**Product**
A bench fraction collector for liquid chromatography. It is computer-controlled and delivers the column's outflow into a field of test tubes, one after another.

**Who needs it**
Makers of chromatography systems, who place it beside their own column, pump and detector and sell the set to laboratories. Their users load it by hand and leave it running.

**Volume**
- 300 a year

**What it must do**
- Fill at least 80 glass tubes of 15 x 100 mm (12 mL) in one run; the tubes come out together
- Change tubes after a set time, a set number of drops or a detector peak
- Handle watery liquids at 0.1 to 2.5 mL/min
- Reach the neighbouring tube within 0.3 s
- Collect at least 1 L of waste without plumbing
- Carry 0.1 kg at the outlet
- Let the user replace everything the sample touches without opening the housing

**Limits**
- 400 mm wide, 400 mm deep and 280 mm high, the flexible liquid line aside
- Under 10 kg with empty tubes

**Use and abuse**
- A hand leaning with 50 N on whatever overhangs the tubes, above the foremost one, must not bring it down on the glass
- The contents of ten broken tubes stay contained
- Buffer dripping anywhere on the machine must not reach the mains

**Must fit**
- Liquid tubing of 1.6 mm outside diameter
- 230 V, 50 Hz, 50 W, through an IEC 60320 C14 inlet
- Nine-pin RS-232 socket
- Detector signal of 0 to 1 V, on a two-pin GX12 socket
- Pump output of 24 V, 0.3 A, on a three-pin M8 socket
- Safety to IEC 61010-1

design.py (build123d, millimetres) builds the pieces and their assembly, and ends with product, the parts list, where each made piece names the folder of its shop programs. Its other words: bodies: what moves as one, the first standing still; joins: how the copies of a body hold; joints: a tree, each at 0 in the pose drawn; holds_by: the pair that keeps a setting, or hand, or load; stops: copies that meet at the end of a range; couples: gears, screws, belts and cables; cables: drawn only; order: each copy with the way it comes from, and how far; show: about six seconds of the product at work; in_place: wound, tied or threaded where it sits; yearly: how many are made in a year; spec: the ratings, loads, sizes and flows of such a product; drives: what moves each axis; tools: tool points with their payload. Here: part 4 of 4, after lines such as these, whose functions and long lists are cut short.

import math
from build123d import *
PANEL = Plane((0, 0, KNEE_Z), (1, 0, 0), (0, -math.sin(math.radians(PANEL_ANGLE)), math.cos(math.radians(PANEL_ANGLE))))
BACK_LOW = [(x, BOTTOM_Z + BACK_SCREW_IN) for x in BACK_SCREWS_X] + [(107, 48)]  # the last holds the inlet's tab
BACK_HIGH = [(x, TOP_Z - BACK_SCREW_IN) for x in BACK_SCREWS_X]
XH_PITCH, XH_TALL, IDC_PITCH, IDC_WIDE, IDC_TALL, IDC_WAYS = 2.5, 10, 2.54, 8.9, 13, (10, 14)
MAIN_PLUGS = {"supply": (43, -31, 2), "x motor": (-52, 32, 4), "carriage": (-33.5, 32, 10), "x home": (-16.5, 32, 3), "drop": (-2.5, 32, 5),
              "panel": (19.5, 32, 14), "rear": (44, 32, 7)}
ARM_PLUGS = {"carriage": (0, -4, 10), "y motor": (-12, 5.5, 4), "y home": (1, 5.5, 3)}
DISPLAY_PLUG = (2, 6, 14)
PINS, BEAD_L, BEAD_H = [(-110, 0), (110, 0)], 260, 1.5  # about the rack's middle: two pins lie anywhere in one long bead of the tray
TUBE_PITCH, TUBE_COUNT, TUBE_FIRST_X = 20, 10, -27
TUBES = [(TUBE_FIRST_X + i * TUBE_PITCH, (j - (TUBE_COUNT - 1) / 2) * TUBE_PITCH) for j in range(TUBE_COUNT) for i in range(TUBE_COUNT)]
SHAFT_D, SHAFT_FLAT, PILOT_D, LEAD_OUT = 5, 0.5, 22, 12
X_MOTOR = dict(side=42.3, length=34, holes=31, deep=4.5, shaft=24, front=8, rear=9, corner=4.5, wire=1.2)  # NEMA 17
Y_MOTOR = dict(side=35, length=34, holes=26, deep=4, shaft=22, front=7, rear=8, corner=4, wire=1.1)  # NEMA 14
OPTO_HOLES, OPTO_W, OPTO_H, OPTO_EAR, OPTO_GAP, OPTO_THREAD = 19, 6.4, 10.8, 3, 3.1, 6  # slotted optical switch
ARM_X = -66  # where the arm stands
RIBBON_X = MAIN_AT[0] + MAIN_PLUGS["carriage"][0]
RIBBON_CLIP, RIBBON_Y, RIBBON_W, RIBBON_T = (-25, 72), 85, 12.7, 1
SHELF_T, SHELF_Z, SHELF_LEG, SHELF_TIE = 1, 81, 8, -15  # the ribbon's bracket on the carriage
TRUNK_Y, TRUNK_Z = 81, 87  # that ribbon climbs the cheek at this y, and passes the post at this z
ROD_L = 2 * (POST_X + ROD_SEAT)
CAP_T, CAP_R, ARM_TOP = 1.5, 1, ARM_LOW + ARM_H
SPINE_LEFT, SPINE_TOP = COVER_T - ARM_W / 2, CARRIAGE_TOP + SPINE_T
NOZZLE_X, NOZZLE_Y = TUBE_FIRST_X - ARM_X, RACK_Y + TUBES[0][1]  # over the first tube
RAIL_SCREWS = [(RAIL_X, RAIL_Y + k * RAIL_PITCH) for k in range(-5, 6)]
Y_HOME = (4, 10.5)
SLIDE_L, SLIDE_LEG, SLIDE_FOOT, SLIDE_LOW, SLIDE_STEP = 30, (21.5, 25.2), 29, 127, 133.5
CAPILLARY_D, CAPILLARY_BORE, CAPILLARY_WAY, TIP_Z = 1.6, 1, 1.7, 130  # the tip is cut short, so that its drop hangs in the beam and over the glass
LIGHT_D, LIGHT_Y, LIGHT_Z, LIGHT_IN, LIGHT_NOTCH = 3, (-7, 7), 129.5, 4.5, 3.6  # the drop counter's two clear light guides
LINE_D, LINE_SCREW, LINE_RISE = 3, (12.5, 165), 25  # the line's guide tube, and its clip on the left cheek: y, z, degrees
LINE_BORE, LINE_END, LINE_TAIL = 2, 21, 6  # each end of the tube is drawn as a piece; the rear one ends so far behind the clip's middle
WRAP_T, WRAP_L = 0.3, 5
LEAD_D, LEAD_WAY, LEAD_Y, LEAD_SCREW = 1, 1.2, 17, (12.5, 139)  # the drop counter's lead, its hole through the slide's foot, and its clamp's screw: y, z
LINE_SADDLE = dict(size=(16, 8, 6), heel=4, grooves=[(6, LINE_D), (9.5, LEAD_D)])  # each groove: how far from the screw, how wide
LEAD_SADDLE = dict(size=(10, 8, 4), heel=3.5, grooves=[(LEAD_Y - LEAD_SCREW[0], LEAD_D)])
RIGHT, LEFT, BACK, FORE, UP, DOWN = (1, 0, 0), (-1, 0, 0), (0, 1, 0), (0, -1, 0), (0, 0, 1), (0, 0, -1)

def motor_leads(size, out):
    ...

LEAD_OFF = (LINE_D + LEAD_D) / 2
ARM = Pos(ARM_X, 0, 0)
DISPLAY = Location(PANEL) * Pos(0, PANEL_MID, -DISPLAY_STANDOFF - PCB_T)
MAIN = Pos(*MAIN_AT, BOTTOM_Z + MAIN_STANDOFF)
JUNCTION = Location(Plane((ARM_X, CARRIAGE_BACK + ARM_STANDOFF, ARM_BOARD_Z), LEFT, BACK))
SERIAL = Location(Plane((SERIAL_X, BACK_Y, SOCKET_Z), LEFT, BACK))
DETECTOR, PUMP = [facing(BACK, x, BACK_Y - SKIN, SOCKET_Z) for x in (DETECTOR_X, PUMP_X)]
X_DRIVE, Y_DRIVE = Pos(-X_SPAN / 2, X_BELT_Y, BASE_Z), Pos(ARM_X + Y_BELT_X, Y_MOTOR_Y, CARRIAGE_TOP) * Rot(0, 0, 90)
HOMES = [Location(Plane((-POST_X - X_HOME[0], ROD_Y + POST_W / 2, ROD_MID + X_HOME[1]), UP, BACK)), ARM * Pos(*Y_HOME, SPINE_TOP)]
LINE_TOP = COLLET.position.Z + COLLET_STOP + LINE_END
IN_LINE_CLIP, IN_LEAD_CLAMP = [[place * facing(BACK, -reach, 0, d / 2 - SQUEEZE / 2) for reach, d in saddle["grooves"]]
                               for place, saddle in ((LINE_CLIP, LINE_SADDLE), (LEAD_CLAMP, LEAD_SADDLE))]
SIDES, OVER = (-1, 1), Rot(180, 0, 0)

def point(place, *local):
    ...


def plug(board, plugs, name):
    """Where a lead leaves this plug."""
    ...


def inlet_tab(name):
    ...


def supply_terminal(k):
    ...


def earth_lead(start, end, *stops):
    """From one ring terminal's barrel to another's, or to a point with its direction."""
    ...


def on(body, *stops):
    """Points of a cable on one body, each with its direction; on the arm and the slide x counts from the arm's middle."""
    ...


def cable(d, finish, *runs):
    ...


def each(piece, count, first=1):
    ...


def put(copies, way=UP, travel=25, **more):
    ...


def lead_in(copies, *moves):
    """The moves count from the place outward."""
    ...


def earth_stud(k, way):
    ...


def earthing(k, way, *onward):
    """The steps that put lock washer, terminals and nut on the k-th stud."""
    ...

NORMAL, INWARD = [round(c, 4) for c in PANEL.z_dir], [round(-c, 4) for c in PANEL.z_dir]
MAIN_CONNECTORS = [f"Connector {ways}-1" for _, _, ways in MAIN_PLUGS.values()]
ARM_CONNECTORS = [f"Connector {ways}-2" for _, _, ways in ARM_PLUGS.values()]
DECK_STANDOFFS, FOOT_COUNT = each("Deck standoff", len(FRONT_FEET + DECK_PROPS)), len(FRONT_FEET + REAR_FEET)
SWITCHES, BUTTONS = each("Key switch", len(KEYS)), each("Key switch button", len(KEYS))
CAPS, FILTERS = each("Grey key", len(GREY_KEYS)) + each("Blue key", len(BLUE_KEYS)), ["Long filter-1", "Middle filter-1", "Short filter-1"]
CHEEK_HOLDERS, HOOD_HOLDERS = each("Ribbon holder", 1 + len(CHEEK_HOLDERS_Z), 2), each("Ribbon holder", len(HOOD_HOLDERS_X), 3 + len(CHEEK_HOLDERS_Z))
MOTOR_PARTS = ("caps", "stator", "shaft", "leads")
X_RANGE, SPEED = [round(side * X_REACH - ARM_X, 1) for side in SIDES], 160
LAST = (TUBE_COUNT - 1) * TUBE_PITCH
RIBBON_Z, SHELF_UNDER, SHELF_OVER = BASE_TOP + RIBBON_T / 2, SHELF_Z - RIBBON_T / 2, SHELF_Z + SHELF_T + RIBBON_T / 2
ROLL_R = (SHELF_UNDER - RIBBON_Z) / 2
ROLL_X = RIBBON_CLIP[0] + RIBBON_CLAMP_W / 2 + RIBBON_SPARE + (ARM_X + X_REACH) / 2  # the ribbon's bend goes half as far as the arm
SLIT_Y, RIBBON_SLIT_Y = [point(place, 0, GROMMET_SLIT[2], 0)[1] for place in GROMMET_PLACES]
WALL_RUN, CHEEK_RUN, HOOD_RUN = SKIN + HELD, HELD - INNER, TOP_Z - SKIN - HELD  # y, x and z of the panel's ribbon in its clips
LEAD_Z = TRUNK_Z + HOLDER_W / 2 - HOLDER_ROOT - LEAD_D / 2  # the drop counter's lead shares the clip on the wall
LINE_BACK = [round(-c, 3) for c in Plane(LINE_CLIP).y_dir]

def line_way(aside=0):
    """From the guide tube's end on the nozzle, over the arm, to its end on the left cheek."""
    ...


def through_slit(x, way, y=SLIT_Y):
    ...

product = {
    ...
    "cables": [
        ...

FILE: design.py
        cable(2, "brown plastic", on("frame", (inlet_tab("L out"), FORE), ((149, 56, 33), (-1, -0.2, 0.1)), ((140, 50, 34), (-0.3, -1, 0)), ((130, 44, 31), (-1, 0, -0.2)),
                                     ((115, 48, 31), (-1, 0.4, 0)), (supply_terminal(4), LEFT))),
        cable(2, "blue plastic", on("frame", (inlet_tab("N out"), FORE), ((149, 56, 39), (-1, -0.2, -0.1)), ((140, 50, 38), (-0.3, -1, 0)), ((128, 39, 36), (-1, 0, -0.3)),
                                    (supply_terminal(3), LEFT))),
        earth_lead((inlet_tab("PE"), FORE), 0, ((136.5, 50, 36), (0.3, -1, 0)), ((146, 34, 40), (1, -0.5, 0)), ((163, 38, 34), (0.3, 0.7, -0.7)), ((160, 46, 17), (-0.4, 0, -1))),
        earth_lead(1, (supply_terminal(2), LEFT), ((123, 42, 19), (-0.4, 0, 0.9)), ((113, 35, 30), (-1, -0.5, 0.4))),
        earth_lead(2, 4, ((146, 27, 20), UP), ((137, 22, 44), (-0.7, 0.3, 0.7)), ((125, 48, 54), BACK)),
        earth_lead(3, 5, ((113, 14, 49), (-0.2, 1, 0.5)), ((110, 38, 53), (-0.2, 1, 0))),
        earth_lead(9, 6, ((30, 86, 47), FORE), ((30, 38, 47), FORE), ((42, 26, 48), RIGHT), ((74, 32, 51), (1, 0.5, 0))),
        earth_lead(7, 8, ((165, 58, 72), UP), ((168, 62, 124), UP), ((166, 76, 178), UP), ((136, 88, 204), (-1, 0.3, 0.5))),
        *[cable(1.8, colour, on("frame", (supply_terminal(k), RIGHT), ((109, 13 + 6 * k, 39), UP), ((100, 11 + 3 * k, 46), LEFT), ((5, 11 + 3 * k, 46), LEFT),
                                (plug(MAIN, MAIN_PLUGS, "supply"), DOWN))) for k, colour in enumerate(("red plastic", "black plastic"))],
        cable(3, "black plastic", on("frame", (point(X_DRIVE, *motor_leads(X_MOTOR, LEAD_OUT)), FORE), ((-133, 25, 32), RIGHT), ((-118, 42, 42), BACK), ((-113, 62, 44), BACK),
                                     (plug(MAIN, MAIN_PLUGS, "x motor"), DOWN))),
        cable(1.8, "grey plastic", on("frame", (point(HOMES[0], -3.75, -OPTO_W / 2, 6), (-0.7, 0, -1)), ((-169.5, 53, 130), DOWN), ((-168.3, 50.3, 100), DOWN), ((-168.3, 50.3, 82), DOWN),
                                      ((-171, 42, 73.5), FORE), ((-171, 26, 73.5), FORE), ((-158, 15, 73.5), RIGHT), *through_slit(-141, DOWN), ((-130, 26, 46), (1, 0.5, 0)),
                                      ((-84, 52, 44), (0.6, 1, 0)), (plug(MAIN, MAIN_PLUGS, "x home"), DOWN))),
        # The panel's ribbon lies flat in its clips, with three folds: along the tower's wall, behind the left post, up the cheek and under the hood, 41 over the carriage
        cable(RIBBON_T, "grey plastic", on("frame", (plug(MAIN, MAIN_PLUGS, "panel"), UP), ((-44, 58, 48), (-0.5, -1, 0)), ((-122, 24, 48), (-1, -0.3, 0)), *through_slit(-134, UP),
                                           ((-134, 13, 69), (0, -1, 0.6)), ((-134, WALL_RUN, 79), UP), ((-142, WALL_RUN, TRUNK_Z), LEFT), ((-165, WALL_RUN, TRUNK_Z), LEFT),
                                           ((CHEEK_RUN, 9.5, TRUNK_Z), BACK), ((CHEEK_RUN, 72, TRUNK_Z), BACK), ((CHEEK_RUN, TRUNK_Y, 96), UP), ((CHEEK_RUN, TRUNK_Y, 235), UP),
                                           ((-164.5, TRUNK_Y, HOOD_RUN), RIGHT), ((-7, TRUNK_Y, HOOD_RUN), RIGHT), ((DISPLAY_PLUG[0], 72, HOOD_RUN), FORE),
                                           ((DISPLAY_PLUG[0], 65, 230), DOWN),
                                           (point(DISPLAY, DISPLAY_PLUG[0], DISPLAY_PLUG[1] + IDC_WIDE / 2 - 0.9, 2 - IDC_TALL), [round(-c, 3) for c in PANEL.y_dir]))),
        # The carriage's ribbon rises through its own grommet, arches under the belt, and is folded on the pan's floor. From its clamp's middle to its tie it is 212 long,
        # and rolls in a U of radius 10, 1.2 clear of the splash plate's lip and 2.2 of the belt; at the stops the U is still 10 from the clamp and 5 from the tie
        cable(RIBBON_T, "grey plastic", on("frame", (plug(MAIN, MAIN_PLUGS, "carriage"), UP), *through_slit(RIBBON_X, UP, RIBBON_SLIT_Y), ((RIBBON_X, 69.5, 66.5), BACK),
                                           ((RIBBON_X, 78.5, 62.5), (0, 1, -0.7)), ((RIBBON_X + 8, RIBBON_Y, RIBBON_Z), RIGHT), ((RIBBON_CLIP[0], RIBBON_Y, RIBBON_Z), RIGHT),
                                           ((ROLL_X, RIBBON_Y, RIBBON_Z), RIGHT), ((ROLL_X + ROLL_R, RIBBON_Y, RIBBON_Z + ROLL_R), UP), ((ROLL_X, RIBBON_Y, SHELF_UNDER), LEFT)),
              on("arm", ((28, RIBBON_Y, SHELF_UNDER), LEFT), ((-28, RIBBON_Y, SHELF_UNDER), LEFT), ((-31.5, RIBBON_Y, 84), UP), ((-28, RIBBON_Y, 87.5), RIGHT),
                 ((SHELF_TIE - 2, RIBBON_Y, SHELF_OVER), RIGHT), ((-6, RIBBON_Y + 1, SHELF_OVER), (1, 0.4, 0)), ((0, 92.5, 85.5), UP),
                 (plug(ARM.inverse() * JUNCTION, ARM_PLUGS, "carriage"), FORE))),
        *[cable(1.6, colour, on("arm", (plug(ARM.inverse() * JUNCTION, ARM_PLUGS, "y motor"), BACK), ((20, 93.3, 99 + 2 * k), RIGHT), ((31, 83, 103 + 2 * k), FORE),
                                (point(ARM.inverse() * Y_DRIVE, *motor_leads(Y_MOTOR, LEAD_OUT)), LEFT))) for k, colour in enumerate(("black plastic", "red plastic"))],
        cable(1.5, "grey plastic", on("arm", ((Y_HOME[0] + 3.75, Y_HOME[1] + OPTO_W / 2, SPINE_TOP + 7), BACK), ((21, 40, 149), BACK), ((21, 78, 138), (0, 1, -1)),
                                      ((12, 93, 116), (-0.6, 0, -1)), ((1, 93, 104), (-0.4, 0, -1)), (plug(ARM.inverse() * JUNCTION, ARM_PLUGS, "y home"), FORE))),
        *[cable(2, "grey plastic", on("frame", (start, FORE), ((start[0] - 4, 48, 40), FORE), ((min(start[0] + 4, -22), 36, 42), RIGHT), ((-14, 54, 42), BACK),
                                      (plug(MAIN, MAIN_PLUGS, "rear"), DOWN))) for start in (point(SERIAL, 0, 0, -8), point(DETECTOR, 0, 0, -10))],
        cable(2, "grey plastic", on("frame", (point(PUMP, 0, 0, -10), FORE), ((0, 48, 40), FORE), ((-7, 38, 42), LEFT), ((-14, 54, 42), BACK), (plug(MAIN, MAIN_PLUGS, "rear"), DOWN))),
        # The guide tube, springy PA12 3 x 2 and 463 long, is bitten by the collet and squeezed by the clip, and pays nothing out. It reaches the far corner with 1.5 N of pull.
        cable(LINE_D, "white plastic", line_way()),
        # A spiral wrap binds the drop counter's lead to it from end to end; drawn closed and round
        cable(LINE_D + LEAD_D + 2 * WRAP_T, "white plastic", line_way(LEAD_D / 2)),
        # The capillary slides through the guide tube, turns in the slot's mouth, and leaves for the column; it is changed from outside, by slackening the fitting
        cable(CAPILLARY_D, "#4a3a28 plastic", line_way(), on("frame", (point(IN_LINE_CLIP[0], 0, 0, -LINE_TAIL), LINE_BACK), ((-170, 21.5, 147), DOWN), ((-170, 13, 139), FORE),
                                                             ((-170, 0, 145), (0, -1, 0.7)), ((-175.5, -6, 151), (-1, 0, 0.5)), ((-181, 0, 154), BACK), ((-181, 12, 154), BACK))),
        # The drop counter's lead passes through the slide's foot, and is clamped on the nozzle's bracket and on the cheek: it flexes only between the two, inside the wrap
        cable(LEAD_D, "white plastic", on("slide", *[((x, NOZZLE_Y + y, z), way) for x, y, z, way in (
            (21, LIGHT_Y[1], LIGHT_Z, LEFT), (17, 12, LIGHT_Z, BACK), (SLIDE_LEG[0], LEAD_Y, LIGHT_Z, RIGHT), (SLIDE_FOOT - 0.5, LEAD_Y, LIGHT_Z, RIGHT), (31.5, LEAD_Y, 132.5, UP))],
                                          *[(point(ARM.inverse() * IN_LEAD_CLAMP[0], 0, 0, end * LEAD_SADDLE["size"][1] / 2), UP) for end in (1, -1)],
                                          *[((NOZZLE_X, NOZZLE_Y + y, z), UP) for y, z in ((8.5, 171), (6.5, 182), (LEAD_OFF, LINE_TOP - WRAP_L))]), line_way(LEAD_OFF),
              on("frame", *[(point(IN_LINE_CLIP[1], 0, 0, end * LINE_SADDLE["size"][1] / 2), LINE_BACK) for end in (1, -1)], ((-172, 17, 147), DOWN), ((-172, 17, 110), DOWN),
                 ((-159, WALL_RUN, LEAD_Z), RIGHT), ((-145, WALL_RUN, LEAD_Z), RIGHT), ((-124, WALL_RUN, 79), DOWN), ((-124, 13, 69), (0, 1, -0.6)), *through_slit(-127, DOWN),
                 ((-116, 28, 45), (1, 0.5, 0)), ((-68, 52, 46), (0.6, 1, 0)), (plug(MAIN, MAIN_PLUGS, "drop"), DOWN))),
        *[cable(0.4, "white plastic", on("slide", *[((x, NOZZLE_Y + y, LIGHT_Z + z), way) for x, y, way in ((21, -7, LEFT), (18.5, 0, BACK), (21, 7, RIGHT))])) for z in (-0.5, 0.5)]],
    # An earth lead has one end nutted on the bench; its other end is nutted through the open back, once the two pieces have met.
    "order": [
        {"put": ["Deck-1"]},
        put(DECK_STANDOFFS), earth_stud(3, FORE), put(each("Locating pin", 2)), put(each("Pin nut", 2), DOWN), *earthing(3, BACK), put("Ribbon holder-1", BACK, 10),
        {"group": "slide", "steps": [{"put": ["Slide-1"]}, put(each("Light guide", 2), RIGHT), put(each("Mirror", 2), RIGHT, 10), put(["Drop emitter-1", "Drop receiver-1"], LEFT, 8)]},
        # Each pulley is set on a feeler gauge. Each belt is looped over pulley and loose idler, and the axle is swung until the belt is in tune before its screw is tightened.
        {"group": "y axis", "steps": [
            {"put": ["Spine-1"]}, put(["Rail-1", "Rail block-1"]), put(each("Rail screw", 2), aside={"Rail block-1": [0, 60, 0]}),
            put(each("Rail screw", len(RAIL_SCREWS) - 2, 3)), put(each("Buffer spacer", 2)), put(each("Y buffer", 2)), put(each("Buffer washer", 2)), put(each("Buffer screw", 2)),
            put([f"Y motor {part}-1" for part in MOTOR_PARTS], DOWN, 40), put(each("Y motor screw", 4)), put(["Pulley-2", "Pulley screws-2"]),
            put("Home switch-2"), put(each("Home screw", 2, 3)), put("@slide", UP, 45), put(each("Block screw", 4)), put("Long flag-1", BACK, 10), put(each("Y flag screw", 2), BACK, 12),
            put("Idler axle-2"), put(["Idler-2", "Idler inner ring-2"]), put("Idler clip-2", FORE, 10),
            {"put": ["Y belt-1"], "in_place": "wound"}, put("Axle washer-2", DOWN), put("Y axle screw-1", DOWN), put("Belt jaw-2"), put(each("Y jaw screw", 2), LEFT)]},
        {"group": "head", "steps": [{"put": ["Carriage head-1"]}, put(["Ball bush-3", "Retainer dowel-5"], LEFT, 35), put(["Ball bush-4", "Retainer dowel-6"], RIGHT, 35)]},
        {"group": "left retainer", "steps": [{"put": ["Retainer-1"]}, put(each("X flag nut", 2), RIGHT, 8)]},
        {"group": "left post", "steps": [{"put": ["Rod post-1"]}, put(each("Post dowel", 2), LEFT), put("X buffer-1", RIGHT, 8), put("Home switch-1", BACK), put(each("Home screw", 2), BACK)]},
        {"group": "right post", "steps": [{"put": ["Rod post-2"]}, put(each("Post dowel", 2, 3), RIGHT), put("X buffer-2", LEFT, 8)]},
        {"group": "carriage", "steps": [
            {"put": ["Carriage-1"]}, put(each("Dowel", 2)), put(["Ball bush-1", *each("Retainer dowel", 2)], LEFT, 35), put(["Ball bush-2", *each("Retainer dowel", 2, 3)], RIGHT, 35),
            put("@y axis", UP, 80), put(each("Spine screw", 4), UP, 40), put("@left retainer", LEFT), put("@head", RIGHT, 70), put("Retainer-2", RIGHT),
            put(each("Guide rod", 2), RIGHT, ROD_L), put("@left post", LEFT), put("@right post", RIGHT), put(each("Rod screw", 2), LEFT), put(each("Rod screw", 2, 3), RIGHT),
            put(each("Retainer screw", 4), LEFT), put(each("Retainer screw", 4, 5), RIGHT), put("Home flag-1", LEFT), put(each("X flag screw", 2), LEFT)]},
        {"group": "arm board", "steps": [{"put": ["Arm board-1"]}, put(ARM_CONNECTORS, BACK)]},

        {"group": "x axis", "steps": [
            {"put": ["X base-1"]}, earth_stud(4, UP), earth_stud(5, DOWN), put(each("Pillar stud", 2)), put("Clip stud-1", DOWN), put("Drain-1", DOWN),
            {"put": each("Corner seal", 4), "in_place": "poured"}, *earthing(5, UP), put(each("Grommet", 2)), put("Ribbon clamp-1"), put("Clip nut-1"),
            {"put": ["Ribbon seal-1"], "in_place": "poured"},
            put([f"X motor {part}-1" for part in MOTOR_PARTS], DOWN, 40), put(each("X motor screw", 4)), put(["Pulley-1", "Pulley screws-1"]),
            put("Idler axle-1"), put(["Idler-1", "Idler inner ring-1"]), put("Idler clip-1", LEFT, 10),
            {"put": ["X belt-1"], "in_place": "wound"}, put("Axle washer-1", DOWN), put("X axle screw-1", DOWN),
            put("@carriage", UP, 40), put(each("Post screw", 4), DOWN),
            put("Belt pad-1", RIGHT, 50), lead_in("Belt jaw-1", (0, 0, 9), (0, 40, 0)), put(each("X jaw screw", 2), BACK, 35),
            put(each("Arm standoff", 2), BACK), put("@arm board", BACK), put("Ribbon bracket-1", BACK), put(each("Arm board screw", 2), BACK),
            {"put": ["Ribbon tie-1"], "in_place": "tied"}, put(each("Pillar", 2), DOWN),
            put("Left cheek-1", LEFT), put(each("Tie screw", 2), RIGHT), put("Right cheek-1", RIGHT), put(each("Tie screw", 2, 3), LEFT),
            put("Guide tube-2", RIGHT), put("Line clip-1", RIGHT), put("Clip washer-1", RIGHT), put("Clip screw-1", RIGHT)]},
        lead_in("@x axis", (0, 12, 0), (0, 0, 140)),
        *[lead_in(each("Deck screw", 4, first), (-20 * side, 0, 0), (0, 0, -60)) for first, side in zip((1, 6), SIDES)],
        *[lead_in(f"Deck screw-{k}", (-40 * side, 0, 0), (0, 100, 0)) for k, side in zip((5, 10), SIDES)],
        {"put": ["Left seal-1", "Right seal-1"], "in_place": "poured"},
        {"group": "display", "steps": [{"put": ["Display board-1"]}, put("Connector 14-2", INWARD), *[put([body, button], NORMAL) for body, button in zip(SWITCHES, BUTTONS)],
                                       put(CAPS, NORMAL)]},
        {"group": "hood", "steps": [
            {"put": ["Hood-1"]}, put(each("Hood nut", 4), FORE, 8), earth_stud(6, BACK), put(each("Display standoff", 8), NORMAL),
            put(FILTERS, INWARD, 10), put("Overlay-1", NORMAL), put("@display", INWARD, 18), put(each("Display screw", 8), INWARD, 10), put("Keypad foil-1", NORMAL),
            put(HOOD_HOLDERS, DOWN, 10)]},
        put("@hood", UP, 80), *[lead_in(each("Hood screw", 2, first), (-30 * side, 0, 0), (0, 0, -45), (0, 100, 0)) for first, side in zip((1, 3), SIDES)],
        *earthing(6, FORE, (0, 0, -25), (0, 40, 0)), lead_in(CHEEK_HOLDERS, (2, 0, 0), (0, 60, 0)), lead_in("Plug latch-1", [15 * c for c in INWARD], (0, 60, 0)),
        {"group": "main board", "steps": [{"put": ["Main board-1"]}, put(MAIN_CONNECTORS)]},
        {"group": "bottom", "steps": [
            {"put": ["Bottom plate-1"]}, put(each("Bottom nut", len(BACK_LOW)), FORE, 8), put(each("Main standoff", 4), DOWN), earth_stud(1, DOWN), earth_stud(2, DOWN),
            put("@main board"), put(each("Main screw", 4)), put(each("Supply spacer", 4)), put(["Power supply-1", "Terminal cover-1"]),
            put(each("Supply washer", 4), DOWN), put(each("Supply screw", 4), DOWN),
            put(["Mains inlet-1", "Mains rocker-1"], BACK, 40), put("Inlet boot-1", FORE, 30), *earthing(1, UP), *earthing(2, UP)]},
        put("@bottom", DOWN, 60), put(each("Bottom screw", 2), DOWN), *[put([f"Foot-{k}", f"Foot washer-{k}"], DOWN) for k in range(1, FOOT_COUNT + 1)],
        put(each("Foot screw", FOOT_COUNT), DOWN),
        put("Earth washer-4", DOWN, 12), *[lead_in(copy, (0, 0, -7.8), (-20, 0, 0), (0, 60, 0)) for copy in each("Earth terminal", 3, 5)], put("Earth nut-4", DOWN, 12),
        {"group": "splash", "steps": [{"put": ["Splash plate-1"]}, put(each("Splash nut", 4), FORE, 8)]},
        {"group": "rear", "steps": [
            {"put": ["Rear cover-1"]}, put(["Round socket-1", "Pump socket-1"], FORE), put(["Socket nut-1", "Pump nut-1"], BACK),
            put("Serial socket-1", BACK), put(each("Jack post", 2), BACK), put(each("Jack nut", 2), FORE),
            earth_stud(7, BACK), *earthing(7, FORE), put("@splash", FORE), put(each("Splash screw", 4), BACK)]},
        put("@rear", BACK, 40), put(each("Rear screw", len(BACK_LOW + BACK_HIGH)), BACK),
        put("Arm cover-1", FORE, 275), put("Arm cap-1", FORE, 15), put("Cap screw-1", DOWN), put(each("Cover screw", 3), LEFT),
        {"group": "fitting", "steps": [{"put": ["Fitting-1"]}, put("Collet-1", UP, 12)]},
        {"group": "nozzle", "steps": [{"put": ["Nozzle body-1"]}, put("Nozzle bracket-1", DOWN, 10), put("Spout-1", DOWN, 10), put("Ferrule-1"), put("@fitting")]},
        put("@nozzle"), put(each("Bracket screw", 2), RIGHT), put("Lead clamp-1", RIGHT), put("Clamp screw-1", RIGHT),
        put("Capillary-1", UP, 70), put("Guide tube-1", UP, 20), {"put": ["Line wrap-1"], "in_place": "wound"},
        {"group": "trough", "steps": [{"put": ["Trough-1"]}, put("Trough end-1", FORE), put("Trough end-2", BACK)]},
        {"group": "rack", "steps": [
            {"put": ["Rack floor-1"]}, put(each("Rack foot screw", 4), DOWN, 30), put(each("Rack spacer", 4), UP, 30), put("Middle plate-1"), put(each("Rack post", 4)),
            put("Rack plate-1"), put(each("Rack top screw", 4))]},
        {"group": "tray", "steps": [{"put": ["Tray-1"]}, put("@rack"), put("@trough", UP, 80), put(each("Test tube", len(TUBES)), UP, 80)]},
        # The loaded tray rides over its pins with 3.2 to spare under the slide, wherever the arm stands
        lead_in("@tray", (0, 0, BEAD_H), (0, -260, 0))],
    "show": [{"move": {"Y": TUBE_PITCH}, "seconds": 0.5}, {"move": {"Y": 2 * TUBE_PITCH}, "seconds": 0.5}, {"move": {"Y": LAST}, "seconds": 1.2},
             {"move": {"X": TUBE_PITCH}, "seconds": 0.5}, {"move": {"Y": LAST - TUBE_PITCH}, "seconds": 0.5}, {"move": {"X": LAST, "Y": 0}, "seconds": 1.4},
             {"move": {"X": X_RANGE[0] + 5, "Y": LAST / 2}, "seconds": 1.6}, {"move": {"X": 0, "Y": 0}, "seconds": 0.8}],
    "spec": {"size": [358, 352, 246], "grams": 8000, "volts": 230, "watts": 50,
             "loads": [{"on": "Arm cover-1", "newtons": 50, "way": list(DOWN), "at": [ARM_X, NOZZLE_Y, ARM_TOP]}],  # a hand that leans on the arm
             "flows": [{"of": "water", "in": [ARM_X + NOZZLE_X, NOZZLE_Y, LINE_TOP - 1], "out": [ARM_X + NOZZLE_X, NOZZLE_Y, TIP_Z + 1], "bore": CAPILLARY_BORE}]},
}
